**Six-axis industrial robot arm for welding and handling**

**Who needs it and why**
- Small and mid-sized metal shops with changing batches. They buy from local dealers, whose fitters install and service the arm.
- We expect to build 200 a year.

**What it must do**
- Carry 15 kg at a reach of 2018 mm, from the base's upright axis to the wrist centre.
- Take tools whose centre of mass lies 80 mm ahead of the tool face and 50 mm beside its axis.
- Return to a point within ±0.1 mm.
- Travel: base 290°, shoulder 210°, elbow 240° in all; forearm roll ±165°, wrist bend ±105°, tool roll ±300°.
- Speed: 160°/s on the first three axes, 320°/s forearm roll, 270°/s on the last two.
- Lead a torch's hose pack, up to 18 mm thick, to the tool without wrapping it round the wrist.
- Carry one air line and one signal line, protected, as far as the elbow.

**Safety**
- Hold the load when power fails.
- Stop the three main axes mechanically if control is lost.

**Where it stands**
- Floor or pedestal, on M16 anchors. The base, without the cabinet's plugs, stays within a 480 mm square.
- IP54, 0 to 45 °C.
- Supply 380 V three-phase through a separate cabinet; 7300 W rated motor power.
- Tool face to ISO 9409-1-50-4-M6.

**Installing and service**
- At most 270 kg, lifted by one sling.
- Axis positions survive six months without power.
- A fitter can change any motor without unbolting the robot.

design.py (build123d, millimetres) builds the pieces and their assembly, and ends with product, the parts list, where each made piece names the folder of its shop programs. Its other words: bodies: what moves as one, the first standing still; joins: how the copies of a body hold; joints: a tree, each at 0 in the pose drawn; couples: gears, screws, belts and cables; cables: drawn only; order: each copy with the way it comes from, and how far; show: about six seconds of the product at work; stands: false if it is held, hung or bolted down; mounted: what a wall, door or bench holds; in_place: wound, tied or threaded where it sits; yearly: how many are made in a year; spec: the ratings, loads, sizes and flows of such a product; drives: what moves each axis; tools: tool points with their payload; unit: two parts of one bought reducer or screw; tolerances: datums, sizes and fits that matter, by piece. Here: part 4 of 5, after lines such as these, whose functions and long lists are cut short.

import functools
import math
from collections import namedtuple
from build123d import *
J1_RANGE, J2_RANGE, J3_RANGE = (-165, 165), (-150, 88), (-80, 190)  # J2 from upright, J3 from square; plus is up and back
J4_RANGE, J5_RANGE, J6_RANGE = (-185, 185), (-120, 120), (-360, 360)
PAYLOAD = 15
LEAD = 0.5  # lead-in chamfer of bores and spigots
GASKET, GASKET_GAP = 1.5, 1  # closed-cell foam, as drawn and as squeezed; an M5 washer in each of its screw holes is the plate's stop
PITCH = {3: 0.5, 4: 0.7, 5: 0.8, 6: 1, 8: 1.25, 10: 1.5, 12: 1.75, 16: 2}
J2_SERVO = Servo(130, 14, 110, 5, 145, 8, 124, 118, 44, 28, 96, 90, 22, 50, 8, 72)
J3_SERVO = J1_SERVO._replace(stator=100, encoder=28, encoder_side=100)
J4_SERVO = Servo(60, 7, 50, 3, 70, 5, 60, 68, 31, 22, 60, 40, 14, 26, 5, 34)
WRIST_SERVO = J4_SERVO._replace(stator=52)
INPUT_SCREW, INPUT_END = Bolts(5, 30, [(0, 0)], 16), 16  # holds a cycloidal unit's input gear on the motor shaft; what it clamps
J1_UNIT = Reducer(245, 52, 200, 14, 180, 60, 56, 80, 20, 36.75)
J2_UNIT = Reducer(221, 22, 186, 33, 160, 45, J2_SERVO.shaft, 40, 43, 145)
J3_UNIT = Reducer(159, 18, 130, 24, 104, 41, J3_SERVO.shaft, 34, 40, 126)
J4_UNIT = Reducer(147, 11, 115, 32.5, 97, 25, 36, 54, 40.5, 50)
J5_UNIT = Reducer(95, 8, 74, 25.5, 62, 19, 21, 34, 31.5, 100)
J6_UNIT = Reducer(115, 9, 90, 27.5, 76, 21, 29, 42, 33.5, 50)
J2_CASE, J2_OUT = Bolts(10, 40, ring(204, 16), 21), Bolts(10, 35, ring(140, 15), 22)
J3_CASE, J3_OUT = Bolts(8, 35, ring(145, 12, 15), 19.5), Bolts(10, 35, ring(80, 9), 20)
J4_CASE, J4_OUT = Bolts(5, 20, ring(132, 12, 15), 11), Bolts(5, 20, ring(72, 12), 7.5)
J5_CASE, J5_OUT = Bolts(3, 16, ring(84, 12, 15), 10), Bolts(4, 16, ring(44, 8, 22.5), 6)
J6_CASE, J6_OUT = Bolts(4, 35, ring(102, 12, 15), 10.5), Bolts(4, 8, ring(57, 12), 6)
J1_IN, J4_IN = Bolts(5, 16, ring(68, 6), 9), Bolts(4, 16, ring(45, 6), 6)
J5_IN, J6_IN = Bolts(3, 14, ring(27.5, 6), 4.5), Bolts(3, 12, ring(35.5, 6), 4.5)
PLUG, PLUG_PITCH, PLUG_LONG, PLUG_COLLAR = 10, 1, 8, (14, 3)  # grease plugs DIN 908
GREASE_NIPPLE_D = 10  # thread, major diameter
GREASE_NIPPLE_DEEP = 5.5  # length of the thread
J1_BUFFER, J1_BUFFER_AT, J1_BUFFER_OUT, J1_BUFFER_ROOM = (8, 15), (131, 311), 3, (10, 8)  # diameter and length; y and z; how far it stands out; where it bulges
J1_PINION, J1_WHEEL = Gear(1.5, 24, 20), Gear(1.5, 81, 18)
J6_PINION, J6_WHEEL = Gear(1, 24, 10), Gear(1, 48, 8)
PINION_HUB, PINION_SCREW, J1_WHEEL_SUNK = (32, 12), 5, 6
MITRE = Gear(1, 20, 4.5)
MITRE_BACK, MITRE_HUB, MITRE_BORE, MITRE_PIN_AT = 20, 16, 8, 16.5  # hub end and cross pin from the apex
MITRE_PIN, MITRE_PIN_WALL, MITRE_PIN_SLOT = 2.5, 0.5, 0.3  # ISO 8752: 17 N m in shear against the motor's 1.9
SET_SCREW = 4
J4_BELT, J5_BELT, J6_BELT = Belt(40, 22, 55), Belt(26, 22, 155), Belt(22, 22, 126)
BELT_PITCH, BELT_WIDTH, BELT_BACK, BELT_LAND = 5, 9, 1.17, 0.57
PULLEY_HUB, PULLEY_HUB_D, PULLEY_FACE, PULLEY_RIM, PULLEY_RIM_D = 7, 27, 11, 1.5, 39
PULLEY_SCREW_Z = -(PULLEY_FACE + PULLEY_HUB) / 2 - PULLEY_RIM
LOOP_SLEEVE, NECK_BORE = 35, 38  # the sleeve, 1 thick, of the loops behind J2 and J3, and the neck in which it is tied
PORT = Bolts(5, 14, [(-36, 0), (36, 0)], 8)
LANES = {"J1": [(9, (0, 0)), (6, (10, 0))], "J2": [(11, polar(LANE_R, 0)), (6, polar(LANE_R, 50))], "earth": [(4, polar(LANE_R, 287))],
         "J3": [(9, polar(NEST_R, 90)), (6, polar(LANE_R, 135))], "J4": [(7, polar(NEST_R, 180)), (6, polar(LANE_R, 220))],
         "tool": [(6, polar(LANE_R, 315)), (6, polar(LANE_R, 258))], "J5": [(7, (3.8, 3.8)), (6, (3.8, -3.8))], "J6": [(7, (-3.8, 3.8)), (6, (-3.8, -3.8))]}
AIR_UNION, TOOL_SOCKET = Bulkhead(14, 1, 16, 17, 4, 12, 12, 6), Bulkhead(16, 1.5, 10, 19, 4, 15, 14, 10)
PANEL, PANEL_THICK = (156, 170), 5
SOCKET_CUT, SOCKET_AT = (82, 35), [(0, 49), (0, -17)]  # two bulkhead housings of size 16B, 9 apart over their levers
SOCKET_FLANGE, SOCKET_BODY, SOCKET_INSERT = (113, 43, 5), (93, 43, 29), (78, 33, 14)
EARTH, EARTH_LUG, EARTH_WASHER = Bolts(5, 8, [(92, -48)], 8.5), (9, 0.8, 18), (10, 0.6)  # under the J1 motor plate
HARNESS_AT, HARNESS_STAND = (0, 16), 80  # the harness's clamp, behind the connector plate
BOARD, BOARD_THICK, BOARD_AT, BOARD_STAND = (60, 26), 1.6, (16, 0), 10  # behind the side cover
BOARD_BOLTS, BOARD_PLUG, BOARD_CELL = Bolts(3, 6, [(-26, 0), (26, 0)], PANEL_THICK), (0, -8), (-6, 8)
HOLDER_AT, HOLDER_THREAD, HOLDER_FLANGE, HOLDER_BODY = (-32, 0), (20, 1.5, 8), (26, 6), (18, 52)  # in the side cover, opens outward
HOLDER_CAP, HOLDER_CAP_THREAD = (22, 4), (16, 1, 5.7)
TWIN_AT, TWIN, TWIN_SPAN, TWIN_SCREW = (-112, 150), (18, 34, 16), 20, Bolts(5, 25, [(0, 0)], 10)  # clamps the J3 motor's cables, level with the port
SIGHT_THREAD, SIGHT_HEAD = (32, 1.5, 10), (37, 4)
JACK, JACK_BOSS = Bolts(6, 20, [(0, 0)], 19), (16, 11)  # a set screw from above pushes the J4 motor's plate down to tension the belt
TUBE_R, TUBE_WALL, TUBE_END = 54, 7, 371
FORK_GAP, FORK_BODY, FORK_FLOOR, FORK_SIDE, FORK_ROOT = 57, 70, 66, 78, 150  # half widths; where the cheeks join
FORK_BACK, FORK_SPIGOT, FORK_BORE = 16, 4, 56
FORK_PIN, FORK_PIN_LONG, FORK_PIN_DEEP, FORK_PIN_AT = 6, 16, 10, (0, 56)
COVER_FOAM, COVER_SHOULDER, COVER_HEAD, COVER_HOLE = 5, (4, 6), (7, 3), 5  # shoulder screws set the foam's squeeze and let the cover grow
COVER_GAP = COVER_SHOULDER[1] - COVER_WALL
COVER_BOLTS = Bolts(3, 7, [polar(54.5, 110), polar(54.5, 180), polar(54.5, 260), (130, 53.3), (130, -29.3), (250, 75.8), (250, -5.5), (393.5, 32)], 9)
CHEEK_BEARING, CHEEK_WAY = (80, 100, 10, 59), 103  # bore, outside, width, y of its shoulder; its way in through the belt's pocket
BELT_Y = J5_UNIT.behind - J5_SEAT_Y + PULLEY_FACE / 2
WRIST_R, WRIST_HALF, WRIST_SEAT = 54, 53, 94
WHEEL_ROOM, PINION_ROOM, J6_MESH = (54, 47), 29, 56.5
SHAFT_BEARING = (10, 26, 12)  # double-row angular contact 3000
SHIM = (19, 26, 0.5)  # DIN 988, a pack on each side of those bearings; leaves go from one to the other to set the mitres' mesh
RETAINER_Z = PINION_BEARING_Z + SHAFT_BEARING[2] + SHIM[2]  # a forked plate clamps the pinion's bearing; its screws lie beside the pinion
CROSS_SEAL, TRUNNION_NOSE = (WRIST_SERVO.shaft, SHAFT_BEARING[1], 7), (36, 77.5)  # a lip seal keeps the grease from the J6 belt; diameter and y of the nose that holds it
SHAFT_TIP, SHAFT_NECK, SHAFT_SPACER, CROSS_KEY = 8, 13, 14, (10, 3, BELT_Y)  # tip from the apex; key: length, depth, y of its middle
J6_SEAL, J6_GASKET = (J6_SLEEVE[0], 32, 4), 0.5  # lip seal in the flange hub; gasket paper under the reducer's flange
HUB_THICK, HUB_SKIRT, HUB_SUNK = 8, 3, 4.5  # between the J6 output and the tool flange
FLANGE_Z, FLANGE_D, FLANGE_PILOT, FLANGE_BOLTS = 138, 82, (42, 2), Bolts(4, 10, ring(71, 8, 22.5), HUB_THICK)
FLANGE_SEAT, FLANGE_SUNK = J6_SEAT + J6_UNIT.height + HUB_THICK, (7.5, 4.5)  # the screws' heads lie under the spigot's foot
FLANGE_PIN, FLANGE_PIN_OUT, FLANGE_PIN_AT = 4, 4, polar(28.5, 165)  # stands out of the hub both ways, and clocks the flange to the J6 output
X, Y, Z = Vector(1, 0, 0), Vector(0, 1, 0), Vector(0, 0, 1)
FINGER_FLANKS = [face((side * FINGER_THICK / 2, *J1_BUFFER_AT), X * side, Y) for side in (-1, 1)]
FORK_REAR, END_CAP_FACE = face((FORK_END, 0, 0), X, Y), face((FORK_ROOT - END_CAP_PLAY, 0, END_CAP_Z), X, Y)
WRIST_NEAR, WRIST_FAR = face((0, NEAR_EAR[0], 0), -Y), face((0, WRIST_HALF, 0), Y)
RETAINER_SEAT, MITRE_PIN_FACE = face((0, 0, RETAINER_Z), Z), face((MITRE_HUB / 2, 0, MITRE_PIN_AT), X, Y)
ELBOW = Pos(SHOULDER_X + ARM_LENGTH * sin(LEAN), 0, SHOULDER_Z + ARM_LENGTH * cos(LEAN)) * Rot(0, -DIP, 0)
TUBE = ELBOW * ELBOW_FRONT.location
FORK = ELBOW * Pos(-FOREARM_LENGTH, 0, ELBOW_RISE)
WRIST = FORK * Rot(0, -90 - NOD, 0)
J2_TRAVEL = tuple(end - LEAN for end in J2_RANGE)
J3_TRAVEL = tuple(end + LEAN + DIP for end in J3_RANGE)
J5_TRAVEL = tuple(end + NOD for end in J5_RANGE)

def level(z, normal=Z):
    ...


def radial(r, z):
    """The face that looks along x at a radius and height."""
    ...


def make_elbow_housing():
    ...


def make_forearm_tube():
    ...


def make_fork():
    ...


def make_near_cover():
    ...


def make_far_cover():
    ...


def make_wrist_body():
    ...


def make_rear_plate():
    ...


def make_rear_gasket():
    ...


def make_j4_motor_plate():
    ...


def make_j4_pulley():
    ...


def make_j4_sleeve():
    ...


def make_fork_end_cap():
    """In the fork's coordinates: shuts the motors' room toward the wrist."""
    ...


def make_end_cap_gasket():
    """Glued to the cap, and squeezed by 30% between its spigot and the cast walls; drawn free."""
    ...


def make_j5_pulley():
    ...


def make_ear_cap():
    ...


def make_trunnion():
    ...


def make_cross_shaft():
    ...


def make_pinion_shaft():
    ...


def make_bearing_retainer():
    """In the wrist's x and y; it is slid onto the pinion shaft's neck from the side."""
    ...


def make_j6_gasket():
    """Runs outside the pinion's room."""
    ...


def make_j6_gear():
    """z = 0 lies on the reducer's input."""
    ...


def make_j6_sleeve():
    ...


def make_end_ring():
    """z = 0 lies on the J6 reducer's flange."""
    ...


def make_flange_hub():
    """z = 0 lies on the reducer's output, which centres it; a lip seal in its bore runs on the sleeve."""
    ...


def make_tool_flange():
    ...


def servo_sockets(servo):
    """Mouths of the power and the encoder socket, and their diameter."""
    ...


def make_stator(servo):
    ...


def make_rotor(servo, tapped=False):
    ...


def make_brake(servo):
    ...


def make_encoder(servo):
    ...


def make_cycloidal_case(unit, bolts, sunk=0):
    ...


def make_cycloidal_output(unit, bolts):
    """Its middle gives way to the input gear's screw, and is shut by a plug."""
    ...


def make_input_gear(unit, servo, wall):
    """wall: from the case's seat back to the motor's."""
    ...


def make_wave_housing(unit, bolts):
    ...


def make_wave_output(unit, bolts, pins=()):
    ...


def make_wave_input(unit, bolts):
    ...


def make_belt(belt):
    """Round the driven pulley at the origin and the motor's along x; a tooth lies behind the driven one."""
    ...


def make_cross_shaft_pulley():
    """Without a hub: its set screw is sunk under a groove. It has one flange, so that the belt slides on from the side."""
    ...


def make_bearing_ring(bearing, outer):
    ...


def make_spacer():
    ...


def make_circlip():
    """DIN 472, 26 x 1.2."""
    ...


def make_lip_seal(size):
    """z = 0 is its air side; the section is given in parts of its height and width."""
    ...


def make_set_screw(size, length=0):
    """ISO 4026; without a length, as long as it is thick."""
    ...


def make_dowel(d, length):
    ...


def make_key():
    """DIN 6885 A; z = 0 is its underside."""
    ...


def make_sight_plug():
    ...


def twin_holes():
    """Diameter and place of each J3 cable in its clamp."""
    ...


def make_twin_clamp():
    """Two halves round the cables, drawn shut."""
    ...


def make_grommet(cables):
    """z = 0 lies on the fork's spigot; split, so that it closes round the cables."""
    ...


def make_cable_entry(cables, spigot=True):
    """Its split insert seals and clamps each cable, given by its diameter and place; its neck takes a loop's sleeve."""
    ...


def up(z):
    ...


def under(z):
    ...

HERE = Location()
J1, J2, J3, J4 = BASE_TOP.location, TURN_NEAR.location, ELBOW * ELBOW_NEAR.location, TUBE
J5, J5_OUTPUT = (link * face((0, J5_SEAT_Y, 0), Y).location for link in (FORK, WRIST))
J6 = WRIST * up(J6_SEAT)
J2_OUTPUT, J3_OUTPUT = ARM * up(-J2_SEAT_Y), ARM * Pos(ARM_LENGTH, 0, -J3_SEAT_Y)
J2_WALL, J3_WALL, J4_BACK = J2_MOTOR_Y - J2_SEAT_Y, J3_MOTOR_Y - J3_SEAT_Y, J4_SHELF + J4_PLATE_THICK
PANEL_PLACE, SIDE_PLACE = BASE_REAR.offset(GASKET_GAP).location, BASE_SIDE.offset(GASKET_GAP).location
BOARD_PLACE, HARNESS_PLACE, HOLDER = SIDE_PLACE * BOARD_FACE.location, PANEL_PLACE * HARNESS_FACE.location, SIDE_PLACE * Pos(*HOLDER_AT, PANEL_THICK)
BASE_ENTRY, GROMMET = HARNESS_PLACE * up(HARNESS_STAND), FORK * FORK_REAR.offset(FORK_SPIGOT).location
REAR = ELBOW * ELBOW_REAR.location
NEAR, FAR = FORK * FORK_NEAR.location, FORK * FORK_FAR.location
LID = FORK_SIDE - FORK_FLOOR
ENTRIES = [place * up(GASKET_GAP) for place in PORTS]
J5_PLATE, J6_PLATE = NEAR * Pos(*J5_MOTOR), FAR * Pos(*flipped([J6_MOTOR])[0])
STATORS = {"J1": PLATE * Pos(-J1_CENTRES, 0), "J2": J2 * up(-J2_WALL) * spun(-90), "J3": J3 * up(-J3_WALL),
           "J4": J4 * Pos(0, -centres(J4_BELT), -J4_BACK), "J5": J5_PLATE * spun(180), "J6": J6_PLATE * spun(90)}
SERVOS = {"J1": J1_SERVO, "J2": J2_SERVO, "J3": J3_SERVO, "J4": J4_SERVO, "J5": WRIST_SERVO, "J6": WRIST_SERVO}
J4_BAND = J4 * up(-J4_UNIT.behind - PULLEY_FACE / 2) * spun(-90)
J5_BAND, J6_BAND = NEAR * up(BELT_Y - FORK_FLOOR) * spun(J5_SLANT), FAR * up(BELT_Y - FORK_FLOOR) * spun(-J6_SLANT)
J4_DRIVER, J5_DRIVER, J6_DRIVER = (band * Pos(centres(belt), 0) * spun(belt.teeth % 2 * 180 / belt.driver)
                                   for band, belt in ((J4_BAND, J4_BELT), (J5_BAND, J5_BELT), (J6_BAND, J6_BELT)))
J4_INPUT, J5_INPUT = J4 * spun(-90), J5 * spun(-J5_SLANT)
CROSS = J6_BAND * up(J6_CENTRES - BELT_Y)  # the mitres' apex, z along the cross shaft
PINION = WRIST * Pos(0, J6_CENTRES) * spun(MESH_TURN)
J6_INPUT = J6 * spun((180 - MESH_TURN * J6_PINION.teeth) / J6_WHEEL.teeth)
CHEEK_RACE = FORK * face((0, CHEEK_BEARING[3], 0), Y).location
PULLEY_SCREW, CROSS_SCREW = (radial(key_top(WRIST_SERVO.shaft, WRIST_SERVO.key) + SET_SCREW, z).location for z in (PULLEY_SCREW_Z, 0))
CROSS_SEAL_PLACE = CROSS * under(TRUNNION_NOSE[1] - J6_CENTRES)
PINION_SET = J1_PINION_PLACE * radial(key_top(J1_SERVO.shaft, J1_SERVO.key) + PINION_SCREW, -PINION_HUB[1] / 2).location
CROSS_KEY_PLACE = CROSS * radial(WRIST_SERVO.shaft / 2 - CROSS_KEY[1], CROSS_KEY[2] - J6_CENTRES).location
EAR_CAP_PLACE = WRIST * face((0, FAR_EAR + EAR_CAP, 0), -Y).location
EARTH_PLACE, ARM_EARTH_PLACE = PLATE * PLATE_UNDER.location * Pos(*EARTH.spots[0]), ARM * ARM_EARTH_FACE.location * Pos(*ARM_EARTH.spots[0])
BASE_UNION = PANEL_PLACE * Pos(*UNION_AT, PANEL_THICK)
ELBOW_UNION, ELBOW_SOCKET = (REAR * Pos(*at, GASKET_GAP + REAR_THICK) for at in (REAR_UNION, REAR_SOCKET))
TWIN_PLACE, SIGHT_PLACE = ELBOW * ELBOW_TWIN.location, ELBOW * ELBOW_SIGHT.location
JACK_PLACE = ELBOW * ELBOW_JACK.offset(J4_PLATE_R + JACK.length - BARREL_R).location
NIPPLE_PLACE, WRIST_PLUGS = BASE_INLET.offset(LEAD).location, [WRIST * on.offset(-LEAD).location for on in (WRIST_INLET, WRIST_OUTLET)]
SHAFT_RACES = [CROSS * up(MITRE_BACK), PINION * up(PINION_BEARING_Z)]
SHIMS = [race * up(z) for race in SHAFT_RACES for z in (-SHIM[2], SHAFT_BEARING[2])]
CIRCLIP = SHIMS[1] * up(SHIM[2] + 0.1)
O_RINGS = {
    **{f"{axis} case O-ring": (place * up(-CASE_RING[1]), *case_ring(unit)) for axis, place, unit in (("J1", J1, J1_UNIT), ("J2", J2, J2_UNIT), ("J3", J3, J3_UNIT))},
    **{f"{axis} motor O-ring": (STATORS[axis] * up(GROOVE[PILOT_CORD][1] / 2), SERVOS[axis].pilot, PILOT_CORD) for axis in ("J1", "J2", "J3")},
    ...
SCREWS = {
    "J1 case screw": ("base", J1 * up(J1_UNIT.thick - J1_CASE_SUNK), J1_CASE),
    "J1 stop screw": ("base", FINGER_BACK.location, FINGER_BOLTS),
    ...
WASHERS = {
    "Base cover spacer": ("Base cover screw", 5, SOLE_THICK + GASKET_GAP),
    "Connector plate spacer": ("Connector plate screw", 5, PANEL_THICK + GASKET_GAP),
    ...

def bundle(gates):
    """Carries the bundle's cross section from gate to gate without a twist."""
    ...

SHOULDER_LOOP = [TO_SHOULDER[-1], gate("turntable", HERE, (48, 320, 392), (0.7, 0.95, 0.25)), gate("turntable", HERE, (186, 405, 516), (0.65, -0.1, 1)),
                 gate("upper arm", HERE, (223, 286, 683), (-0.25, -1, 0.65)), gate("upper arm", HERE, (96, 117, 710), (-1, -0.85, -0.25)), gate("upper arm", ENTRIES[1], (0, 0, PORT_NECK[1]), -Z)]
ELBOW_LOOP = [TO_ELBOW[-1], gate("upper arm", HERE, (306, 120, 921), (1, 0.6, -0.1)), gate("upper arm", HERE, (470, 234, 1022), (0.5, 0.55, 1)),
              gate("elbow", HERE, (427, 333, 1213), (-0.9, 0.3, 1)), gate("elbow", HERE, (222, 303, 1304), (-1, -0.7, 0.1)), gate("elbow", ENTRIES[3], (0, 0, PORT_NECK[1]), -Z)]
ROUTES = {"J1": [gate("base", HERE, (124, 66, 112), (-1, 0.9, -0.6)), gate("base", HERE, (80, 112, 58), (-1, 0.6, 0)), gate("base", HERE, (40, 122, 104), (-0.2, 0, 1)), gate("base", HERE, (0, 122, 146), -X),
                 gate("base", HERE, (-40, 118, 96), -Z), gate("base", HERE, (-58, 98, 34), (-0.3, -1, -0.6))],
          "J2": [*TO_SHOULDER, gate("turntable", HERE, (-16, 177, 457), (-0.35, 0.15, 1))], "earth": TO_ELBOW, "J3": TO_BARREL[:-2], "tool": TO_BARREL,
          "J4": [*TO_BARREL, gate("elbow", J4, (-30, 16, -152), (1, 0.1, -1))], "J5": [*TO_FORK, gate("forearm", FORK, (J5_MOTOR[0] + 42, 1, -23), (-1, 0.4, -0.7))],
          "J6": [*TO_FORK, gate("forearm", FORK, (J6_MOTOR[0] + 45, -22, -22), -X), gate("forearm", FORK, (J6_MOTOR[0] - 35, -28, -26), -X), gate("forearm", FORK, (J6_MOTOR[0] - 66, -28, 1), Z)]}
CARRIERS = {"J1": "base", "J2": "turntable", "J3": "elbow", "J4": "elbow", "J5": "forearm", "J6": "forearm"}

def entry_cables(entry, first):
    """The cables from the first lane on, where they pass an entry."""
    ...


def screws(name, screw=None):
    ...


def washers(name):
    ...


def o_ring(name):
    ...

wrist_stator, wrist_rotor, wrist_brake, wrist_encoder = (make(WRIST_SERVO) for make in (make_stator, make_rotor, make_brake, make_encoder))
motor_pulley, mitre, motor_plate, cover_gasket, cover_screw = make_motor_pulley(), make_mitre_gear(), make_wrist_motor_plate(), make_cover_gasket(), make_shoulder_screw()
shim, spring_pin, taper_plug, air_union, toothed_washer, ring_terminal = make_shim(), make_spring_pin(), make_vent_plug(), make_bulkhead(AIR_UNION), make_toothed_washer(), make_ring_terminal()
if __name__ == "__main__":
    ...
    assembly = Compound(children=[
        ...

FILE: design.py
        ELBOW * make_elbow_housing(),  # Elbow housing-1
        ENTRIES[3] * make_cable_entry(entry_cables(ENTRIES[3], "J4")),  # Elbow cable clamp-1
        *screws("Elbow entry screw"),  # Elbow entry screw

        TWIN_PLACE * make_twin_clamp(),  # Twin clamp-1
        *screws("Twin clamp screw"),  # Twin clamp screw
        SIGHT_PLACE * make_sight_plug(),  # Belt hole plug-1
        JACK_PLACE * make_set_screw(JACK.size, JACK.length),  # Belt jack screw-1
        J3 * make_cycloidal_case(J3_UNIT, J3_CASE),  # J3 reducer case-1
        o_ring("J3 case O-ring"),  # J3 case O-ring-1
        o_ring("J3 motor O-ring"),  # J3 motor O-ring-1
        J3_OUTPUT * make_cycloidal_output(J3_UNIT, J3_OUT),  # J3 reducer output-1
        J3 * make_input_gear(J3_UNIT, J3_SERVO, J3_WALL),  # J3 reducer input gear-1
        *screws("J3 case screw"),  # J3 case screw
        STATORS["J3"] * make_stator(J3_SERVO),  # J3 motor stator-1
        J3 * up(-J3_WALL) * make_rotor(J3_SERVO, tapped=True),  # J3 motor rotor-1
        STATORS["J3"] * make_brake(J3_SERVO),  # J3 motor brake-1
        STATORS["J3"] * make_encoder(J3_SERVO),  # J3 motor encoder-1
        *screws("J3 motor screw"),  # J3 motor screw
        *screws("J3 input screw"),  # J3 input screw
        J4 * make_wave_housing(J4_UNIT, J4_CASE),  # J4 reducer housing-1
        J4 * make_wave_output(J4_UNIT, J4_OUT),  # J4 reducer output-1
        J4_INPUT * make_wave_input(J4_UNIT, J4_IN),  # J4 reducer input-1
        *screws("J4 case screw"),  # J4 case screw
        J4_INPUT * up(-J4_UNIT.behind) * make_j4_pulley(),  # J4 pulley-1
        *screws("J4 pulley screw"),  # J4 pulley screw
        J4 * up(-J4_BACK) * make_j4_motor_plate(),  # J4 motor plate-1
        *screws("J4 plate screw"),  # J4 plate screw
        *washers("J4 plate washer"),  # J4 plate washer
        STATORS["J4"] * make_stator(J4_SERVO),  # J4 motor stator-1
        J4_DRIVER * up(J4_UNIT.behind + PULLEY_FACE / 2 - J4_BACK) * make_rotor(J4_SERVO),  # J4 motor rotor-1
        STATORS["J4"] * make_brake(J4_SERVO),  # J4 motor brake-1
        STATORS["J4"] * make_encoder(J4_SERVO),  # J4 motor encoder-1
        *screws("J4 motor screw"),  # J4 motor screw
        *[place * motor_pulley for place in (J4_DRIVER, J5_DRIVER, J6_DRIVER)],  # Keyed pulley
        J6_BAND * make_cross_shaft_pulley(),  # Cross shaft pulley-1
        *[place * make_set_screw(SET_SCREW) for place in (J4_DRIVER * PULLEY_SCREW, J5_DRIVER * PULLEY_SCREW, J6_DRIVER * PULLEY_SCREW, J6_BAND * CROSS_SCREW)],  # Pulley set screw
        J4_BAND * make_belt(J4_BELT),  # J4 belt-1
        REAR * up((GASKET_GAP - GASKET) / 2) * make_rear_gasket(),  # Rear gasket-1
        REAR * up(GASKET_GAP) * make_rear_plate(),  # Rear plate-1
        *screws("Rear plate screw"),  # Rear plate screw
        *washers("Rear plate spacer"),  # Rear plate spacer
        J4 * up(J4_UNIT.height) * make_j4_sleeve(),  # J4 sleeve-1
        TUBE * make_forearm_tube(),  # Forearm tube-1
        *screws("J4 output screw"),  # J4 output screw
        *washers("J4 output washer"),  # J4 output washer
        TUBE * Pos(*FORK_PIN_AT, TUBE_END - FORK_PIN_DEEP) * make_dowel(FORK_PIN, FORK_PIN_LONG),  # Dowel-1
        FORK * make_fork(),  # Fork-1
        *screws("Fork screw"),  # Fork screw
        *washers("Fork washer"),  # Fork washer
        FORK * make_fork_end_cap(),  # Fork end cap-1
        FORK * END_CAP_FACE.location * make_end_cap_gasket(),  # End cap gasket-1
        *screws("Near cap screw"),  # Near cap screw
        *screws("Far cap screw"),  # Far cap screw
        GROMMET * make_grommet(entry_cables(GROMMET, "J5")),  # Fork grommet-1
        J5 * make_wave_housing(J5_UNIT, J5_CASE),  # J5 reducer housing-1
        J5_OUTPUT * make_wave_output(J5_UNIT, J5_OUT),  # J5 reducer output-1
        J5_INPUT * make_wave_input(J5_UNIT, J5_IN),  # J5 reducer input-1
        *screws("J5 case screw"),  # J5 case screw
        J5_INPUT * up(-J5_UNIT.behind) * make_j5_pulley(),  # J5 pulley-1
        *screws("J5 pulley screw"),  # J5 pulley screw
        *[place * motor_plate for place in (J5_PLATE, J6_PLATE)],  # Wrist motor plate
        STATORS["J5"] * wrist_stator,  # J5 motor stator-1
        J5_DRIVER * up(FORK_FLOOR - BELT_Y) * wrist_rotor,  # J5 motor rotor-1
        STATORS["J5"] * wrist_brake,  # J5 motor brake-1
        STATORS["J5"] * wrist_encoder,  # J5 motor encoder-1
        *screws("J5 motor screw"),  # J5 motor screw
        *screws("J5 plate screw"),  # J5 plate screw
        *washers("J5 plate washer"),  # J5 plate washer
        J5_BAND * make_belt(J5_BELT),  # J5 belt-1
        STATORS["J6"] * wrist_stator,  # J6 motor stator-1
        J6_DRIVER * up(FORK_FLOOR - BELT_Y) * wrist_rotor,  # J6 motor rotor-1
        STATORS["J6"] * wrist_brake,  # J6 motor brake-1
        STATORS["J6"] * wrist_encoder,  # J6 motor encoder-1
        *screws("J6 motor screw"),  # J6 motor screw
        *screws("J6 plate screw"),  # J6 plate screw
        *washers("J6 plate washer"),  # J6 plate washer
        J6_BAND * make_belt(J6_BELT),  # J6 belt-1
        NEAR * up(LID + (COVER_GAP - COVER_FOAM) / 2) * cover_gasket,  # Cover gasket-1
        FAR * under(LID + (COVER_GAP + COVER_FOAM) / 2) * cover_gasket,  # Cover gasket-2
        NEAR * up(LID + COVER_GAP) * make_near_cover(),  # Near cover-1
        FAR * up(LID + COVER_GAP) * make_far_cover(),  # Far cover-1
        *screws("Near cover screw", cover_screw),  # Near cover screw
        *screws("Far cover screw", cover_screw),  # Far cover screw
        WRIST * make_wrist_body(),  # Wrist body-1
        *screws("J5 output screw"),  # J5 output screw
        *washers("J5 output washer"),  # J5 output washer
        *[place * taper_plug for place in WRIST_PLUGS],  # Wrist grease plug
        EAR_CAP_PLACE * make_ear_cap(),  # Ear cap-1
        WRIST * WRIST_FAR.location * make_trunnion(),  # Trunnion-1
        *screws("Trunnion screw"),  # Trunnion screw
        o_ring("Trunnion O-ring"),  # Trunnion O-ring-1
        CHEEK_RACE * make_bearing_ring(CHEEK_BEARING, outer=True),  # Cheek bearing outer ring-1
        CHEEK_RACE * make_bearing_ring(CHEEK_BEARING, outer=False),  # Cheek bearing inner ring-1
        CROSS * make_cross_shaft(),  # Cross shaft-1
        CROSS_SEAL_PLACE * make_lip_seal(CROSS_SEAL),  # Cross shaft seal-1
        CROSS_KEY_PLACE * make_key(),  # Key-1
        PINION * make_pinion_shaft(),  # Pinion shaft-1
        *[place * make_bearing_ring(SHAFT_BEARING, outer=True) for place in SHAFT_RACES],  # Shaft bearing outer ring
        *[place * make_bearing_ring(SHAFT_BEARING, outer=False) for place in SHAFT_RACES],  # Shaft bearing inner ring
        *[place * mitre for place in (CROSS, PINION)],  # Mitre gear
        *[place * MITRE_PIN_FACE.location * spring_pin for place in (CROSS, PINION)],  # Mitre pin
        *[place * shim for place in SHIMS],  # Shim
        PINION * make_spacer(),  # Spacer-1
        CIRCLIP * make_circlip(),  # Circlip-1
        WRIST * up(RETAINER_Z) * make_bearing_retainer(),  # Bearing retainer-1
        *screws("Retainer screw"),  # Retainer screw
        WRIST * up(WHEEL_ROOM[1]) * make_j6_sleeve(),  # J6 sleeve-1
        J6_INPUT * up(-J6_UNIT.behind) * make_j6_gear(),  # J6 gear-1
        *screws("J6 gear screw"),  # J6 gear screw
        J6 * make_wave_housing(J6_UNIT, J6_CASE),  # J6 reducer housing-1
        J6 * make_wave_output(J6_UNIT, J6_OUT, [FLANGE_PIN_AT]),  # J6 reducer output-1
        J6_INPUT * make_wave_input(J6_UNIT, J6_IN),  # J6 reducer input-1
        *screws("J6 case screw"),  # J6 case screw
        WRIST * up(WRIST_SEAT) * make_j6_gasket(),  # J6 gasket-1
        J6 * up(J6_UNIT.thick) * make_end_ring(),  # End ring-1
        J6 * up(J6_UNIT.height) * make_flange_hub(),  # Flange hub-1
        WRIST * under(FLANGE_SEAT - FLANGE_PILOT[1] - LEAD) * make_lip_seal(J6_SEAL),  # J6 lip seal-1
        J6 * Pos(*FLANGE_PIN_AT, J6_UNIT.height - FLANGE_PIN_OUT) * make_dowel(FLANGE_PIN, HUB_THICK + 2 * FLANGE_PIN_OUT),  # Flange dowel-1
        *screws("J6 output screw"),  # J6 output screw
        WRIST * up(FLANGE_SEAT) * make_tool_flange(),  # Tool flange-1
        *screws("Flange screw"),  # Flange screw
    ])


# ================================================================ product
RED, DARK = "#c8141e paint", "#2a2c2d paint"


def numbers(vector):
    return [round(value, 4) + 0 for value in vector]


def point(place, *at):
    return numbers((place * Pos(*at)).position)


def way(place, along=Z):
    return numbers((place * Pos(along)).position - place.position)


def copies(name, count=None):
    return [f"{name}-{k + 1}" for k in range(count or len(SCREWS[WASHERS[name][0] if name in WASHERS else name][2].spots))]


def motor(axis, *parts):
    return [f"{axis} motor {part}-1" for part in parts or ("stator", "rotor", "brake", "encoder")]


def reducer(axis, *parts):
    return [f"{axis} reducer {part}-1" for part in parts]


def made(name, material, finish):
    return {name: {"folder": name.lower().replace(" ", "_"), "material": material, "finish": finish}}


def bought(name, what, material, finish, grams, threads=None, **words):
    return {name: {"bought": what, "material": material, "finish": finish, "grams": grams, **({"threads": threads} if threads else {}), **words}}


def thread(on, size, depth, spots=((0, 0),), male=False, pitch=None):
    return [{"male": male, "d": size, "pitch": pitch or PITCH[size], "from": point(on.location, x, y, 0), "to": point(on.location, x, y, -depth)} for x, y in spots]


def tapped(on, bolts):
    return thread(on, bolts.size, bolts.depth, bolts.spots)


def servo_parts(axis, watts, torque, top, hold, grams, threads=None):
    what = f"AC servo motor {SERVOS[axis].flange} frame, 380 V, {watts} W, {torque} N m, top speed {top} rpm, with shaft seal, 24 V brake {hold} N m and 23 bit absolute encoder, thermal protector in the winding"
    stator, rotor, brake, encoder = grams
    return {**bought(f"{axis} motor stator", what, "electrical steel", DARK, stator), **bought(f"{axis} motor rotor", what, "steel", "bright steel", rotor, threads),
            **bought(f"{axis} motor brake", what, "steel", DARK, brake), **bought(f"{axis} motor encoder", what, "aluminium", DARK, encoder)}


def cycloidal_parts(axis, what, grams, finish, output, inlet=None):
    case, carrier, gear = grams
    return {**bought(f"{axis} reducer case", what, "alloy steel", finish, case),
            **bought(f"{axis} reducer output", what, "alloy steel", "grey steel", carrier, output),
            **bought(f"{axis} reducer input" + " gear" * (not inlet), what, "alloy steel", "bright steel", gear, inlet)}


def carrier_threads(unit, bolts):
    return [*tapped(level(unit.height), bolts), *thread(level(unit.height - PLUG_COLLAR[1] - 1), PLUG, PLUG_LONG + 2, pitch=PLUG_PITCH)]


def wave_parts(axis, size, torque, unit, output, inlet, grams, finish="grey steel"):
    what = f"strain wave reducer size {size}, {unit.ratio} to 1, {torque} N m, hollow shaft {unit.bore}, with crossed roller bearing and pilot"
    return {**bought(f"{axis} reducer housing", what, "alloy steel", finish, grams[0]),
            **bought(f"{axis} reducer output", what, "bearing steel", "blackened steel", grams[1], tapped(level(unit.height), output)),
            **bought(f"{axis} reducer input", what, "alloy steel", "bright steel", grams[2], tapped(level(-unit.behind, -Z), inlet))}


def belt_part(axis, belt):
    return bought(f"{axis} belt", f"timing belt HTD 5M, 5 mm pitch, {BELT_WIDTH} wide, endless, {belt.teeth * BELT_PITCH} long, {belt.teeth} teeth",
                  "rubber", "black rubber", round(0.15 * belt.teeth), flexible=True)


def standoff_part(name, size, length, stud, grams):
    return bought(name, f"male-female hexagon standoff M{size} x {length} + {stud}, steel, thread lock", "steel", "zinc steel", grams,
                  [*thread(Plane.XY, size, stud, male=True), *thread(level(length), size, 2.4 * size)])


def clamp_part(name, count):
    return bought(name, f"flanged cable entry with a split sealing and clamping insert for {count} cables, IP54", "PA6", "black plastic", 40)


def bulkhead_part(name, what, fitting, grams):
    return bought(name, f"{what}, M{fitting.size} x {fitting.pitch:g}, with sealing ring", "brass", "nickel", grams, thread(Plane.XY, fitting.size, fitting.long, male=True, pitch=fitting.pitch))


def taper_plug_part(name):
    return bought(name, "taper screw plug DIN906 M10x1, steel, hexagon socket 5", "steel", RED, 4, thread(Plane.XY, PLUG, PLUG_LONG, male=True, pitch=PLUG_PITCH))


def pulley_part(name, flanges, grams, screw_z):
    return bought(name, f"timing pulley HTD 5M, {J4_BELT.driver} teeth, {BELT_WIDTH} mm belt, bore {WRIST_SERVO.shaft}, keyway, {flanges}", "aluminium 6061", "aluminium", grams,
                  thread(radial(PULLEY_HUB_D / 2, screw_z), SET_SCREW, SET_SCREW + 0.2))


def bearing_parts(name, what, grams):
    return {**bought(f"{name} outer ring", what, "bearing steel", "ground steel", grams[0]), **bought(f"{name} inner ring", what, "bearing steel", "ground steel", grams[1])}


def screw_part(name, standard="ISO4762", finish="blackened steel", lock=", thread lock"):
    """The thread lock also seals the screws whose holes go through to grease or to the outside."""
    bolts = SCREWS[name][2]
    return {name: {"bought": f"{standard} M{bolts.size}x{bolts.length}{lock}", "finish": finish}}


def cover_screw_part(name):
    (d, long), size = COVER_SHOULDER, COVER_BOLTS.size
    return bought(name, f"shoulder screw {d} x {long}, M{size}, 12.9, with a nylon locking patch", "alloy steel 12.9", "blackened steel", 1.7, thread(level(-long), size, COVER_BOLTS.length, male=True))


def pilot(on, d, size="H7", spot=(0, 0)):
    """A round that centres a reducer, a motor or a bearing, or makes a press fit."""
    return {"at": point(on.location, spot[0] + d / 2, spot[1], -2.5), "size": size, "ra": 1.6}


def drawing(seat, radius, *pilots):
    """Datum A is the seat at that radius, B the first pilot."""
    return {"general": "ISO 2768-mK", "datums": [point(seat.location, radius, 0, 0), pilots[0]["at"]], "features": list(pilots)}


def hinge(name, on, moves, place, travel=None, along=Z):
    return {"name": name, "type": "hinge", "on": on, "moves": moves, "at": point(place, 0, 0, 0), "axis": way(place, along), **({"range": list(travel)} if travel else {})}


def put(names, place, travel, along=Z):
    return {"put": [names] if isinstance(names, str) else names, "from": way(place, along), "travel": travel}


def put_by(names, place, *moves):
    """Goes in by several straight moves, given from its place outward."""
    return {"put": [names] if isinstance(names, str) else names, "path": [way(place, Vector(*move)) for move in moves]}


def drive_in(name, travel=0):
    _, seat, bolts = SCREWS[name]
    return put(copies(name), seat, bolts.length + 10 + travel)


def lay(name, travel=20):
    return put(copies(name), SCREWS[WASHERS[name][0]][1], travel)


def stretched(name):
    return {"put": [f"{name}-1"], "in_place": "opened"}


def group(name, first, *steps):
    return {"group": name, "steps": [{"put": [first] if isinstance(first, str) else first}, *steps]}


def belted_motor(axis, k, plate, driver):
    """A wrist motor with its pulley, on its plate."""
    return group(f"{axis} drive", motor(axis), put(f"Keyed pulley-{k}", driver, 40), put(f"Pulley set screw-{k}", driver, 30, X), put(plate, driver, 50), drive_in(f"{axis} motor screw", 130))


def terminal(k, pole, row=0):
    """Behind the power (0) or the signal connector (1)."""
    return ["base", point(PANEL_PLACE, SOCKET_AT[k][0] + (pole - 3) * 10, SOCKET_AT[k][1] + 10 * row, PANEL_THICK - SOCKET_INSERT[2])]


def via(body, place, at, heading):
    return [body, point(place, *at), way(place, Vector(heading).normalized())]


def harness(name, k, start, *tail, colour="black"):
    """One line of the bundle, from the connector plate to its own last points."""
    d, lane = LANES[name][k]
    passes = [via(body, place, (*lane, 0), Z) for body, place in bundle(ROUTES[name])]
    return {"d": d, "finish": f"{colour} rubber", "through": [[*start, numbers(-X)], *passes, *tail]}


def motor_cable(axis, k):
    pole = ["J6", "J4", "J3", "J5", "J2", "J1"].index(axis) + 1
    across, high = twin_holes()[k][1]
    clamped = [via("elbow", TWIN_PLACE, (-42, across, high + 34), -Z), *[via("elbow", TWIN_PLACE, (side * TWIN[0] / 2, across, high), X) for side in (-1, 1)]]
    return harness(axis, k, terminal(k, pole), *clamped * (axis == "J3"), via(CARRIERS[axis], STATORS[axis], servo_sockets(SERVOS[axis])[0][k], -Y))


def tool_line(k, start, place, fitting, colour):
    """A loop in the barrel lets the rear plate be drawn out."""
    slack = [via("elbow", ENTRIES[3], (-24, -22 - 8 * k, -85), (0, -0.3, -1)), via("elbow", place, (-22 - 16 * k, -4, -66), Z)]
    return harness("tool", k, start, *slack, via("elbow", place, (0, 0, -fitting.long), Z), colour=colour)


def sleeve(loop):
    """A wrap-round sleeve against chafing and spatter, tied in the necks of a loop's two clamps."""
    return {"d": LOOP_SLEEVE, "finish": "black rubber", "through": [[body, numbers(at), numbers(heading)] for body, at, heading in loop]}


def cell_lead(side, colour):
    plug = (BOARD_CELL[0] + 1.25 * side, BOARD_CELL[1], BOARD_STAND + BOARD_THICK + 7)
    return {"d": 1.5, "finish": f"{colour} rubber", "through": [via("base", HOLDER, (3 * side, 0, -HOLDER_BODY[1]), -Z), via("base", SIDE_PLACE, (-10, -4, 2 * side - 60), X), via("base", BOARD_PLACE, plug, -Z)]}


MEMBERS = {
    "base": ["Base-1"],
    "turntable": ["Turntable-1", "J1 reducer output-1", "Lip seal-1", "Turntable cable clamp-1", "Port gasket-1", *copies("Turntable entry spacer"), "J2 reducer case-1",
                  "Grease plug-3", "Grease plug-4", "Vent plug-1", "J1 output O-ring-1", "J2 case O-ring-1", "J2 motor O-ring-1", *motor("J2", "stator", "brake", "encoder")],
    "upper arm": ["Upper arm-1", "J2 reducer output-1", "J3 reducer output-1", "Grease plug-7", "Grease plug-8", "Shoulder cap-1", "Elbow cap-1", "Lower cable clamp-1", "Upper cable clamp-1",
                  "Port gasket-2", "Port gasket-3", *copies("Arm entry spacer"), *copies("J2 buffer", 2), *copies("J3 buffer", 2), "Toothed washer-2", "Earth terminal-2"],
    "elbow": ["Elbow housing-1", "J3 reducer case-1", "Port gasket-4", *copies("Elbow entry spacer"), "Twin clamp-1", "Belt hole plug-1", "Belt jack screw-1", "Air union-2", "Tool socket-1", "Grease plug-5", "Grease plug-6", "J3 case O-ring-1", "J3 motor O-ring-1",
              "Elbow cable clamp-1", "J4 reducer housing-1", "J4 motor plate-1", *copies("J4 plate washer"), *copies("Rear plate spacer"),
              "J4 belt-1", "Rear gasket-1", "Rear plate-1", *motor("J3", "stator", "brake", "encoder"), *motor("J4", "stator", "brake", "encoder")],
    "forearm": ["Forearm tube-1", "J4 reducer output-1", "J4 sleeve-1", "Dowel-1", "Fork-1", "Fork end cap-1", "End cap gasket-1", "Fork grommet-1", "J5 reducer housing-1",
                *copies("Wrist motor plate", 2), *copies("J5 plate washer"), *copies("J6 plate washer"), *copies("J4 output washer"), *copies("Fork washer"),
                "J5 belt-1", "J6 belt-1", *copies("Cover gasket", 2), "Near cover-1", "Far cover-1", "Cheek bearing outer ring-1",
                *motor("J5", "stator", "brake", "encoder"), *motor("J6", "stator", "brake", "encoder")],
    "wrist": ["Wrist body-1", "J5 reducer output-1", "Ear cap-1", "Trunnion-1", "Cheek bearing inner ring-1", *copies("Shaft bearing outer ring", 2), *copies("Shim", 4), "Circlip-1", "Cross shaft seal-1",
              "Bearing retainer-1", *copies("J5 output washer"), *copies("Wrist grease plug", 2), "Trunnion O-ring-1", "J6 sleeve-1", "J6 reducer housing-1", "J6 gasket-1", "End ring-1"],
    "flange": ["Tool flange-1", "Flange hub-1", "J6 lip seal-1", "Flange dowel-1", "J6 reducer output-1"],
    "J1 input": ["J1 reducer input-1", "J1 centre gear-1"],
    "J1 rotor": ["J1 motor rotor-1", "J1 pinion-1", "Pinion set screw-1"],
    "J2 rotor": ["J2 motor rotor-1", "J2 reducer input gear-1"],
    "J3 rotor": ["J3 motor rotor-1", "J3 reducer input gear-1"],
    "J4 input": ["J4 reducer input-1", "J4 pulley-1"],
    "J4 rotor": ["J4 motor rotor-1", "Keyed pulley-1", "Pulley set screw-1"],
    "J5 input": ["J5 reducer input-1", "J5 pulley-1"],
    "J5 rotor": ["J5 motor rotor-1", "Keyed pulley-2", "Pulley set screw-2"],
    "J6 input": ["J6 reducer input-1", "J6 gear-1"],
    "pinion shaft": ["Pinion shaft-1", "Shaft bearing inner ring-2", "Spacer-1", "Mitre gear-2", "Mitre pin-2"],
    "cross shaft": ["Cross shaft-1", "Shaft bearing inner ring-1", "Mitre gear-1", "Mitre pin-1", "Key-1", "Cross shaft pulley-1", "Pulley set screw-4"],
    "J6 rotor": ["J6 motor rotor-1", "Keyed pulley-3", "Pulley set screw-3"],
}

product = {
    "name": "Six-axis industrial robot arm, 15 kg at 2018 mm",
    "yearly": 200,
    "pieces": {
        **made("Base", "ductile iron", DARK),
        **made("Turntable", "ductile iron", RED),
        **made("Upper arm", "ductile iron", RED),
        **made("Elbow housing", "aluminium A356", RED),
        **made("Forearm tube", "aluminium A356", RED),
        **made("Fork", "aluminium A356", RED),
        **made("Wrist body", "aluminium A356", RED),
        **made("Near cover", "ABS", "#232526 plastic"),
        **made("Far cover", "ABS", "#232526 plastic"),
        **made("Shoulder cap", "PA12", RED),
        **made("Elbow cap", "PA12", RED),
        **made("Fork end cap", "PA12", RED),
        **made("Ear cap", "aluminium 6061-T6", RED),
        **made("Rear plate", "aluminium 5052-H32", RED),
        **made("Connector plate", "mild steel S235", "zinc steel"),
        **made("Base cover", "mild steel S235", "zinc steel"),
        **made("Side cover", "mild steel S235", "zinc steel"),
        **made("Side gasket", "foam", "black rubber"),
        **made("Port gasket", "foam", "black rubber"),
        **made("Base gasket", "foam", "black rubber"),
        **made("Connector gasket", "foam", "black rubber"),
        **made("Rear gasket", "foam", "black rubber"),
        **made("Cover gasket", "foam", "black rubber"),
        **made("End cap gasket", "foam", "black rubber"),
        **made("J6 gasket", "card", "#232526 plastic"),
        **made("J1 stop finger", "structural steel S355", DARK),
        **bought("J1 buffer", "buffer plug {} x {}, polyurethane 90 Shore A".format(*J1_BUFFER), "rubber", "black rubber", 0.9),
        **made("J2 buffer", "structural steel S355", RED),
        **made("J3 buffer", "structural steel S355", RED),
        **made("Battery board", "FR4", "green plastic"),
        **made("J1 motor plate", "mild steel S235", "blackened steel"),
        **made("J1 sleeve", "steel C45", "ground steel"),
        **made("J1 pinion", "case-hardening steel 16MnCr5", "grey steel"),
        **made("J1 centre gear", "case-hardening steel 16MnCr5", "grey steel"),
        **made("J4 motor plate", "mild steel S235", "zinc steel"),
        **made("J4 pulley", "aluminium 6061-T6", "aluminium"),
        **made("J4 sleeve", "acetal (POM)", "white plastic"),
        **made("Wrist motor plate", "mild steel S235", "zinc steel"),
        **made("J5 pulley", "aluminium 6061-T6", "aluminium"),
        **made("Trunnion", "aluminium 7075-T6", "aluminium"),
        **made("Cross shaft", "alloy steel 42CrMo4", "bright steel"),
        **made("Pinion shaft", "case-hardening steel 16MnCr5", "grey steel"),
        **made("J6 gear", "case-hardening steel 16MnCr5", "grey steel"),
        **made("Bearing retainer", "mild steel S235", "blackened steel"),
        **made("J6 sleeve", "steel C45", "ground steel"),
        **made("End ring", "aluminium 6061-T6", DARK),
        **made("Flange hub", "steel C45", "blackened steel"),
        **made("Tool flange", "steel C45", "blackened steel"),
        **servo_parts("J1", 2000, 6.4, 5000, 8, (4300, 1500, 1150, 250)),
        **servo_parts("J2", 3000, 9.55, 5000, 16, (7200, 2600, 1500, 300), tapped(level(J2_SERVO.reach), INPUT_SCREW)),
        **servo_parts("J3", 1500, 4.8, 5000, 8, (3500, 1250, 1150, 300), tapped(level(J3_SERVO.reach), INPUT_SCREW)),
        **servo_parts("J4", 400, 1.27, 6000, 1.3, (900, 330, 400, 70)),
        **servo_parts("J5", 200, 0.64, 6000, 1.3, (600, 230, 400, 70)),
        **servo_parts("J6", 200, 0.64, 6000, 1.3, (600, 230, 400, 70)),
        **cycloidal_parts("J1", f"cycloidal reducer, hollow, size 120, {J1_UNIT.ratio} to 1, 1176 N m, with angular-contact output bearings for 3920 N m and 15.7 kN", (9000, 10900, 1100), "bright steel",
                          None, tapped(level(-J1_UNIT.behind, -Z), J1_IN)),
        **cycloidal_parts("J2", f"cycloidal reducer, size 125, {J2_UNIT.ratio} to 1, 1225 N m, with angular-contact output bearings for 3430 N m and 19.6 kN", (4300, 9200, 400), "blackened steel",
                          carrier_threads(J2_UNIT, J2_OUT)),
        **cycloidal_parts("J3", f"cycloidal reducer, size 42, {J3_UNIT.ratio} to 1, 412 N m, with angular-contact output bearings for 1660 N m and 5.2 kN", (2400, 3650, 250), "blackened steel",
                          carrier_threads(J3_UNIT, J3_OUT)),
        **wave_parts("J4", 32, 76, J4_UNIT, J4_OUT, J4_IN, (3200, 950, 210)),
        **wave_parts("J5", 20, 40, J5_UNIT, J5_OUT, J5_IN, (965, 290, 80), "blackened steel"),
        **wave_parts("J6", 25, 39, J6_UNIT, J6_OUT, J6_IN, (1490, 440, 120), DARK),
        **belt_part("J4", J4_BELT),
        **belt_part("J5", J5_BELT),
        **belt_part("J6", J6_BELT),
        **pulley_part("Keyed pulley", "two flanges", 34, PULLEY_SCREW_Z),
        **pulley_part("Cross shaft pulley", "one flange, no hub", 23, 0),
        **bought("Mitre gear", f"mitre gear, module {MITRE.module}, {MITRE.teeth} teeth, bore {MITRE_BORE}, cross hole {MITRE_PIN}, carburised and lapped", "hardened steel", "grey steel", 16),
        **bought("Mitre pin", f"slotted spring pin ISO 8752 {MITRE_PIN} x {MITRE_HUB}, heavy duty, 4.38 kN", "spring steel", "oiled spring steel", 0.37, flexible=True),
        **bought("Shim", "shim ring {} x {} x {}, steel, DIN 988, as a pack of 0.1 leaves".format(*SHIM), "steel", "bright steel", 1),
        **bearing_parts("Cheek bearing", "thin section ball bearing 61816-2RS, 80 x 100 x 10, 15 kN", (89, 62)),
        **bearing_parts("Shaft bearing", "double-row angular contact ball bearing 3000-2RS, 10 x 26 x 12, 5.7 kN", (17, 8)),
        **bought("Spacer", "spacer sleeve 10 x 14 x 11, steel", "steel", "bright steel", 6),
        **bought("Circlip", "bore circlip DIN 472 26 x 1.2, groove 27.2 x 1.3", "spring steel", "blackened steel", 1.6, flexible=True),
        **bought("Key", f"round-ended key 5 x 5 x {CROSS_KEY[0]} to DIN 6885", "steel C45", "bright steel", 2),
        **bought("Lip seal", "rotary shaft seal 50 x 72 x 8, type A, nbr", "rubber", "black rubber", 37),
        **bought("J6 lip seal", "rotary shaft seal {} x {} x {}, single lip, nbr".format(*J6_SEAL), "rubber", "black rubber", 2),
        **bought("Cross shaft seal", "rotary shaft seal {} x {} x {}, type A, nbr".format(*CROSS_SEAL), "rubber", "black rubber", 5),
        **bought("Grease nipple", "grease nipple M10x1, DIN 71412 A, straight", "zinc steel", "zinc steel", 6.1, thread(Plane.XY, GREASE_NIPPLE_D, GREASE_NIPPLE_DEEP, male=True, pitch=PLUG_PITCH)),
        **bought("Belt hole plug", "blanking plug M32 x 1.5 with sealing ring, hexagon socket 10, IP68", "PA6", "black plastic", 11,
                 thread(Plane.XY, SIGHT_THREAD[0], SIGHT_THREAD[2], male=True, pitch=SIGHT_THREAD[1])),
        **bought("Grease plug", "screw plug DIN908 M10x1 with sealing ring, steel, hexagon socket 5", "steel", "zinc steel", 7, thread(Plane.XY, PLUG, PLUG_LONG, male=True, pitch=PLUG_PITCH)),
        **taper_plug_part("Vent plug"),
        **taper_plug_part("Wrist grease plug"),
        **{name: {"bought": f"ORING {hole:g}x{cord:g}, nbr", "material": "rubber", "finish": "black rubber"} for name, (_, hole, cord) in O_RINGS.items()},
        **{name: {"bought": f"ISO7089 M{size}"} for name, (_, size, _) in WASHERS.items()},
        **bought("Battery holder", "panel battery holder for one AA cell, M20 x 1.5, with sealing ring, spring contact and two leads, IP67", "PA6", "black plastic", 12,
                 [*thread(Plane.XY, HOLDER_THREAD[0], HOLDER_THREAD[2], male=True, pitch=HOLDER_THREAD[1]), *thread(level(HOLDER_FLANGE[1]), HOLDER_CAP_THREAD[0], HOLDER_CAP_THREAD[2] + 1, pitch=HOLDER_CAP_THREAD[1])]),
        **bought("Battery cap", "screw cap of the panel battery holder, with coin slot, contact and sealing ring", "PA6", "black plastic", 3,
                 thread(Plane.XY, HOLDER_CAP_THREAD[0], HOLDER_CAP_THREAD[2], male=True, pitch=HOLDER_CAP_THREAD[1])),
        **bought("Lithium cell", "primary lithium cell ER14505, size AA, 3.6 V, 2.4 Ah", "steel", "violet plastic", 19),

        **bought("Fork grommet", f"split grommet for a {FORK_BORE} mm hole, clamping 4 cables", "rubber", "black rubber", 55),
        **clamp_part("Base cable clamp", 13),
        **clamp_part("Turntable cable clamp", 13),
        **clamp_part("Lower cable clamp", 11),
        **clamp_part("Upper cable clamp", 11),
        **clamp_part("Elbow cable clamp", 8),
        **bought("Twin clamp", "twin cable clamp in two halves, for 9 and 6 mm, one screw M5", "PA6", "black plastic", 9),
        **bulkhead_part("Air union", "push-in bulkhead union for 6 mm tube, 10 bar", AIR_UNION, 22),
        **bulkhead_part("Tool socket", "panel socket M12, 8 poles, 30 V 2 A, IP67", TOOL_SOCKET, 18),
        **bought("Toothed washer", "toothed lock washer M5 to DIN 6798", "spring steel", "zinc steel", 0.2),
        **bought("Power connector", "heavy-duty connector 16B, bulkhead housing with two locking levers and flange gasket, sealed IP65, 500 V, modular insert of 8 poles for 40 A and 20 poles for 16 A + earth", "aluminium", "grey paint", 220),
        **bought("Signal connector", "heavy-duty connector 16B, bulkhead housing with two locking levers and flange gasket, sealed IP65, 72 poles + earth, 250 V 10 A", "aluminium", "grey paint", 220),
        **bought("Earth terminal", "crimp ring terminal M5, 1.5-2.5 mm2", "copper", "tin", 1),
        **standoff_part("Board standoff", BOARD_BOLTS.size, BOARD_STAND, PANEL_THICK, 2),
        **standoff_part("Clamp standoff", PORT.size, HARNESS_STAND, PANEL_THICK, 33),
        **{piece: entry for name in SCREWS for piece, entry in screw_part(name).items()},
        **screw_part("J6 case screw", finish="zinc steel"),
        **screw_part("Base cover screw", "ISO10642"),
        **screw_part("Shoulder cap screw", "ISO10642", RED),
        **screw_part("Elbow cap screw", "ISO10642", RED),
        **screw_part("Earth screw", lock=""),
        **screw_part("Arm earth screw", lock=""),
        **cover_screw_part("Near cover screw"),
        **cover_screw_part("Far cover screw"),
        "Pinion set screw": {"bought": f"ISO4026 M{PINION_SCREW}x{PINION_SCREW}, thread lock"},
        "Pulley set screw": {"bought": f"ISO4026 M{SET_SCREW}x{SET_SCREW}, thread lock"},
        "Belt jack screw": {"bought": f"ISO4026 M{JACK.size}x{JACK.length}, thread lock"},
        "Flange dowel": {"bought": f"ISO2338 {FLANGE_PIN}x{HUB_THICK + 2 * FLANGE_PIN_OUT}"},
        "Dowel": {"bought": f"ISO2338 {FORK_PIN}x{FORK_PIN_LONG}"},
    },
    "bodies": {body: [*members, *[copy for name, (carrier, _, _) in SCREWS.items() if carrier == body for copy in copies(name)]] for body, members in MEMBERS.items()},
    "joins": [["J1 sleeve-1", "J1 motor plate-1", "press"], ["Lip seal-1", "Turntable-1", "press"], ["Dowel-1", "Forearm tube-1", "press"],
              ["Ear cap-1", "Wrist body-1", "press"], ["J6 sleeve-1", "Wrist body-1", "press"],
              ["Cheek bearing outer ring-1", "Fork-1", "press"], ["J6 lip seal-1", "Flange hub-1", "press"], ["Flange dowel-1", "Flange hub-1", "press"],
              ["Shaft bearing inner ring-1", "Cross shaft-1", "press"], ["Shaft bearing inner ring-2", "Pinion shaft-1", "press"],
              ["Circlip-1", "Trunnion-1", "snap"], ["Fork grommet-1", "Fork-1", "press"],
              ["Mitre pin-1", "Mitre gear-1", "press"], ["Mitre pin-1", "Cross shaft-1", "press"], ["Mitre pin-2", "Mitre gear-2", "press"], ["Mitre pin-2", "Pinion shaft-1", "press"],
              ["End cap gasket-1", "Fork end cap-1", "glue"],
              ["Cross shaft seal-1", "Trunnion-1", "press"], *[[name, "J1 stop finger-1", "press"] for name in copies("J1 buffer", 2)]],
    # J1 to J3 have hard stops, J4 to J6 software limits only. The controller keeps the forearm off the base, its plugs and the floor, and the robot works behind a fence.
    "joints": [
        hinge("J1", "base", "turntable", J1, J1_RANGE),
        hinge("J2", "turntable", "upper arm", J2, J2_TRAVEL, -Z),
        hinge("J3", "upper arm", "elbow", J3, J3_TRAVEL, -Z),
        hinge("J4", "elbow", "forearm", J4, J4_RANGE),
        hinge("J5", "forearm", "wrist", J5, J5_TRAVEL),
        hinge("J6", "wrist", "flange", J6, J6_RANGE),
        hinge("J1 input", "base", "J1 input", J1),
        hinge("J1 rotor", "base", "J1 rotor", STATORS["J1"]),
        hinge("J2 rotor", "turntable", "J2 rotor", STATORS["J2"], along=-Z),
        hinge("J3 rotor", "elbow", "J3 rotor", STATORS["J3"], along=-Z),
        hinge("J4 input", "elbow", "J4 input", J4),
        hinge("J4 rotor", "elbow", "J4 rotor", STATORS["J4"]),
        hinge("J5 input", "forearm", "J5 input", J5),
        hinge("J5 rotor", "forearm", "J5 rotor", STATORS["J5"], along=-Z),
        hinge("J6 input", "wrist", "J6 input", J6),
        hinge("pinion shaft", "wrist", "pinion shaft", PINION),
        hinge("cross shaft", "wrist", "cross shaft", CROSS),
        hinge("J6 rotor", "forearm", "J6 rotor", STATORS["J6"]),
    ],
    "couples": [
        {"follows": "J1 input", "drive": "J1", "ratio": -J1_UNIT.ratio, "between": reducer("J1", "input", "output"), "unit": True},
        {"follows": "J1 rotor", "drive": "J1 input", "ratio": -J1_WHEEL.teeth / J1_PINION.teeth, "between": ["J1 pinion-1", "J1 centre gear-1"]},
        {"follows": "J2 rotor", "drive": "J2", "ratio": J2_UNIT.ratio, "between": reducer("J2", "input gear", "output"), "unit": True},
        {"follows": "J3 rotor", "drive": "J3", "ratio": -J3_UNIT.ratio, "between": reducer("J3", "input gear", "output"), "unit": True},
        {"follows": "J4 input", "drive": "J4", "ratio": -J4_UNIT.ratio, "between": reducer("J4", "input", "output"), "unit": True},
        {"follows": "J4 rotor", "drive": "J4 input", "between": ["Keyed pulley-1", "J4 pulley-1"], "belt": "J4 belt-1"},
        {"follows": "J5 input", "drive": "J5", "ratio": -J5_UNIT.ratio, "between": reducer("J5", "input", "output"), "unit": True},
        {"follows": "J5 rotor", "drive": "J5 input", "between": ["Keyed pulley-2", "J5 pulley-1"], "belt": "J5 belt-1"},
        {"follows": "J6 input", "drive": "J6", "ratio": -J6_UNIT.ratio, "between": reducer("J6", "input", "output"), "unit": True},
        {"follows": "pinion shaft", "drive": "J6 input", "ratio": -J6_WHEEL.teeth / J6_PINION.teeth, "between": ["Pinion shaft-1", "J6 gear-1"]},
        {"follows": "cross shaft", "drive": "pinion shaft", "ratio": -1, "between": ["Mitre gear-1", "Mitre gear-2"]},
        {"follows": "J6 rotor", "drive": "cross shaft", "between": ["Keyed pulley-3", "Cross shaft pulley-1"], "belt": "J6 belt-1"},
    ],
    # Torques: the motor's through the gearing and its losses, or the reducer's rating where that is less.
    "drives": [
        {"joint": "J1", "by": motor("J1", "stator", "rotor"), "rated": 560, "peak": 1690, "speed": 186, "brake": True},
        {"joint": "J2", "by": motor("J2", "stator", "rotor"), "rated": 1100, "peak": 3000, "speed": 185, "brake": True},
        {"joint": "J3", "by": motor("J3", "stator", "rotor"), "rated": 412, "peak": 1029, "speed": 180, "brake": True},
        {"joint": "J4", "by": motor("J4", "stator", "rotor"), "rated": 75, "peak": 216, "speed": 360, "brake": True},
        {"joint": "J5", "by": motor("J5", "stator", "rotor"), "rated": 40, "peak": 82, "speed": 300, "brake": True},
        {"joint": "J6", "by": motor("J6", "stator", "rotor"), "rated": 37, "peak": 98, "speed": 300, "brake": True, "with": "J5"},
    ],
    "tools": [{"on": "Tool flange-1", "at": point(WRIST, 0, 0, FLANGE_Z), "payload_kg": PAYLOAD}],
    # The cabinet, which is left out, holds the six servo drives, the brake relays, the 24 V supply and the two-channel stop circuit,
    # which takes the drives' torque away and lets the brakes close. Its two leads plug into the base.
    # The drives of J1 to J3 trip by themselves at 3800, 4400 and 3700 rpm, since the hard stops are sized for 186, 185 and 180 degrees a second.
    # 380 V, three-phase, from one servo drive each, by the power connector and the motor's power cable (three phases, earth, brake pair):
    #   by 40 A poles, J1 6 A (18 A peak) on 1.5 mm2, alone in the base, and J2 9 A (27 A) on 2.5 mm2;
    #   by 16 A poles, J3 4.5 A (14 A) on 1.5 mm2, J4 1.4 A (4.2 A), J5 and J6 0.8 A (2.4 A) on 0.5 mm2.
    # 24 V from one brake relay each, by a 16 A pole and two common 40 A returns, in the same cable: J1 to J3 0.9 A, J4 to J6 0.3 A.
    # 24 V, 2 A and six signals for the tool, by the signal connector and the tool's cable to the socket on the elbow; its air goes from union to union.
    # 5 V, 0.15 A and RS-485 from each drive's encoder input, by the signal connector and the motor's encoder cable; the encoder also reports the winding's protector.
    # 3.6 V, 0.3 mA from the cell through the battery board's fuse and diode to the signal connector, where a pair of each encoder cable takes it on.
    # Earth from the power connector to its housing, to the earth screws of the base and the upper arm on 2.5 mm2, and to each motor in its power cable.
    "cables": [
        *[motor_cable(axis, k) for axis in SERVOS for k in (0, 1)],
        {"d": 5, "finish": "grey rubber", "through": [via("base", BOARD_PLACE, (*BOARD_PLUG, BOARD_STAND + BOARD_THICK + 7), Z), via("base", HERE, (-14, 146, 46), (0.3, -0.6, -1)), via("base", HERE, (30, 132, 22), (1, -0.4, 0)),
                                                      via("base", HERE, (104, 74, 24), (1, -1, 0.2)), via("base", HERE, (146, 26, 56), (1, -0.5, 0.8)), [*terminal(1, 5, -1), numbers(X)]]},
        *[cell_lead(side, colour) for side, colour in ((-1, "red"), (1, "black"))],
        {"d": 4, "finish": "green rubber", "through": [[*terminal(0, 0), numbers(-X)], via("base", HERE, (138, -46, 148), (-1, -0.6, 0.3)), via("base", HERE, (92, -78, 160), (-1, 0, 0.1)),
                                                       via("base", HERE, (68, -44, 164), Y), via("base", HERE, (106, -6, 168), (1, 0.6, 0)), via("base", HERE, (134, 26, 176), (0, 1, 0.3)),
                                                       via("base", EARTH_PLACE, (EARTH_LUG[2], 0, 3), -X)]},
        harness("earth", 0, terminal(0, 1, -1), via("upper arm", ENTRIES[2], (-28, 0, 46), -X), via("upper arm", ARM_EARTH_PLACE, (EARTH_LUG[2], 0, 3), -X), colour="green"),
        tool_line(0, ["base", point(BASE_UNION, 0, 0, -AIR_UNION.long)], ELBOW_UNION, AIR_UNION, "blue"),
        tool_line(1, terminal(1, 3, -1), ELBOW_SOCKET, TOOL_SOCKET, "grey"),
        sleeve(SHOULDER_LOOP),
        sleeve(ELBOW_LOOP),
    ],
    # The J1 motor's plugs and the drains are reached through the side cover. To change that motor, J1 is pinned, and the robot is lifted by its eye onto an open stand
    # 400 high and bolted to it by its anchor holes; the motor with its pinion (7.4 kg) then comes down on four screws, and plate, sleeve and harness stay.
    # Every other motor, the belts, the stops, the board and the cell are changed where the robot stands.
    # The earth lead, the board's lead and the J1 cables lie in loops, like the harness, so that the connector plate and the side cover come right out.
    # The J5 motor is plugged in through the J6 motor's window, and that motor through the fork's mouth, before the end cap shuts it.
    "order": [
        {"put": ["Base-1"]},
        group("J1 reducer", reducer("J1", "case", "output", "input"), stretched("J1 case O-ring"), put("J1 output O-ring-1", J1, 20)),
        put("@J1 reducer", J1, 60), drive_in("J1 case screw"),
        put("Grease nipple-1", NIPPLE_PLACE, 30),
        group("turntable", "Turntable-1", put("Lip seal-1", J1, 40, -Z), put("Vent plug-1", J1, 30)), put("@turntable", J1, 60), drive_in("J1 output screw", 250),
        group("J1 stop", "J1 stop finger-1", *[put(name, flank.location, 20) for name, flank in zip(copies("J1 buffer", 2), FINGER_FLANKS)]),
        put("@J1 stop", HERE, 90, Y), drive_in("J1 stop screw"),
        put("J1 centre gear-1", J1, 260, -Z), drive_in("J1 gear screw", 230),
        group("J1 drive", motor("J1"), put("J1 pinion-1", J1, 50), put("Pinion set screw-1", PINION_SET, 60), put("J1 motor O-ring-1", J1, 60), put("J1 motor plate-1", J1, 70),
              drive_in("J1 motor screw", 190), put("J1 sleeve-1", J1, 330, -Z), put(["Grease plug-1", "Grease plug-2"], J1, 210, -Z), put("J1 plate O-ring-1", J1, 140)),
        put("@J1 drive", J1, 340, -Z), drive_in("J1 plate screw", 200),
        put("Toothed washer-1", EARTH_PLACE, 200), put("Earth terminal-1", EARTH_PLACE, 200), drive_in("Earth screw", 190),
        group("connectors", "Connector plate-1", put("Air union-1", BASE_UNION, 50), put(["Power connector-1", "Signal connector-1"], PANEL_PLACE, 40), drive_in("Connector screw", 30),
              put(copies("Clamp standoff", 2), BASE_ENTRY, 70), put("Base cable clamp-1", BASE_ENTRY, 20), drive_in("Base entry screw", 15)),
        put("Connector gasket-1", PANEL_PLACE, 30), lay("Connector plate spacer"), put("@connectors", PANEL_PLACE, 130), drive_in("Connector plate screw", 30),
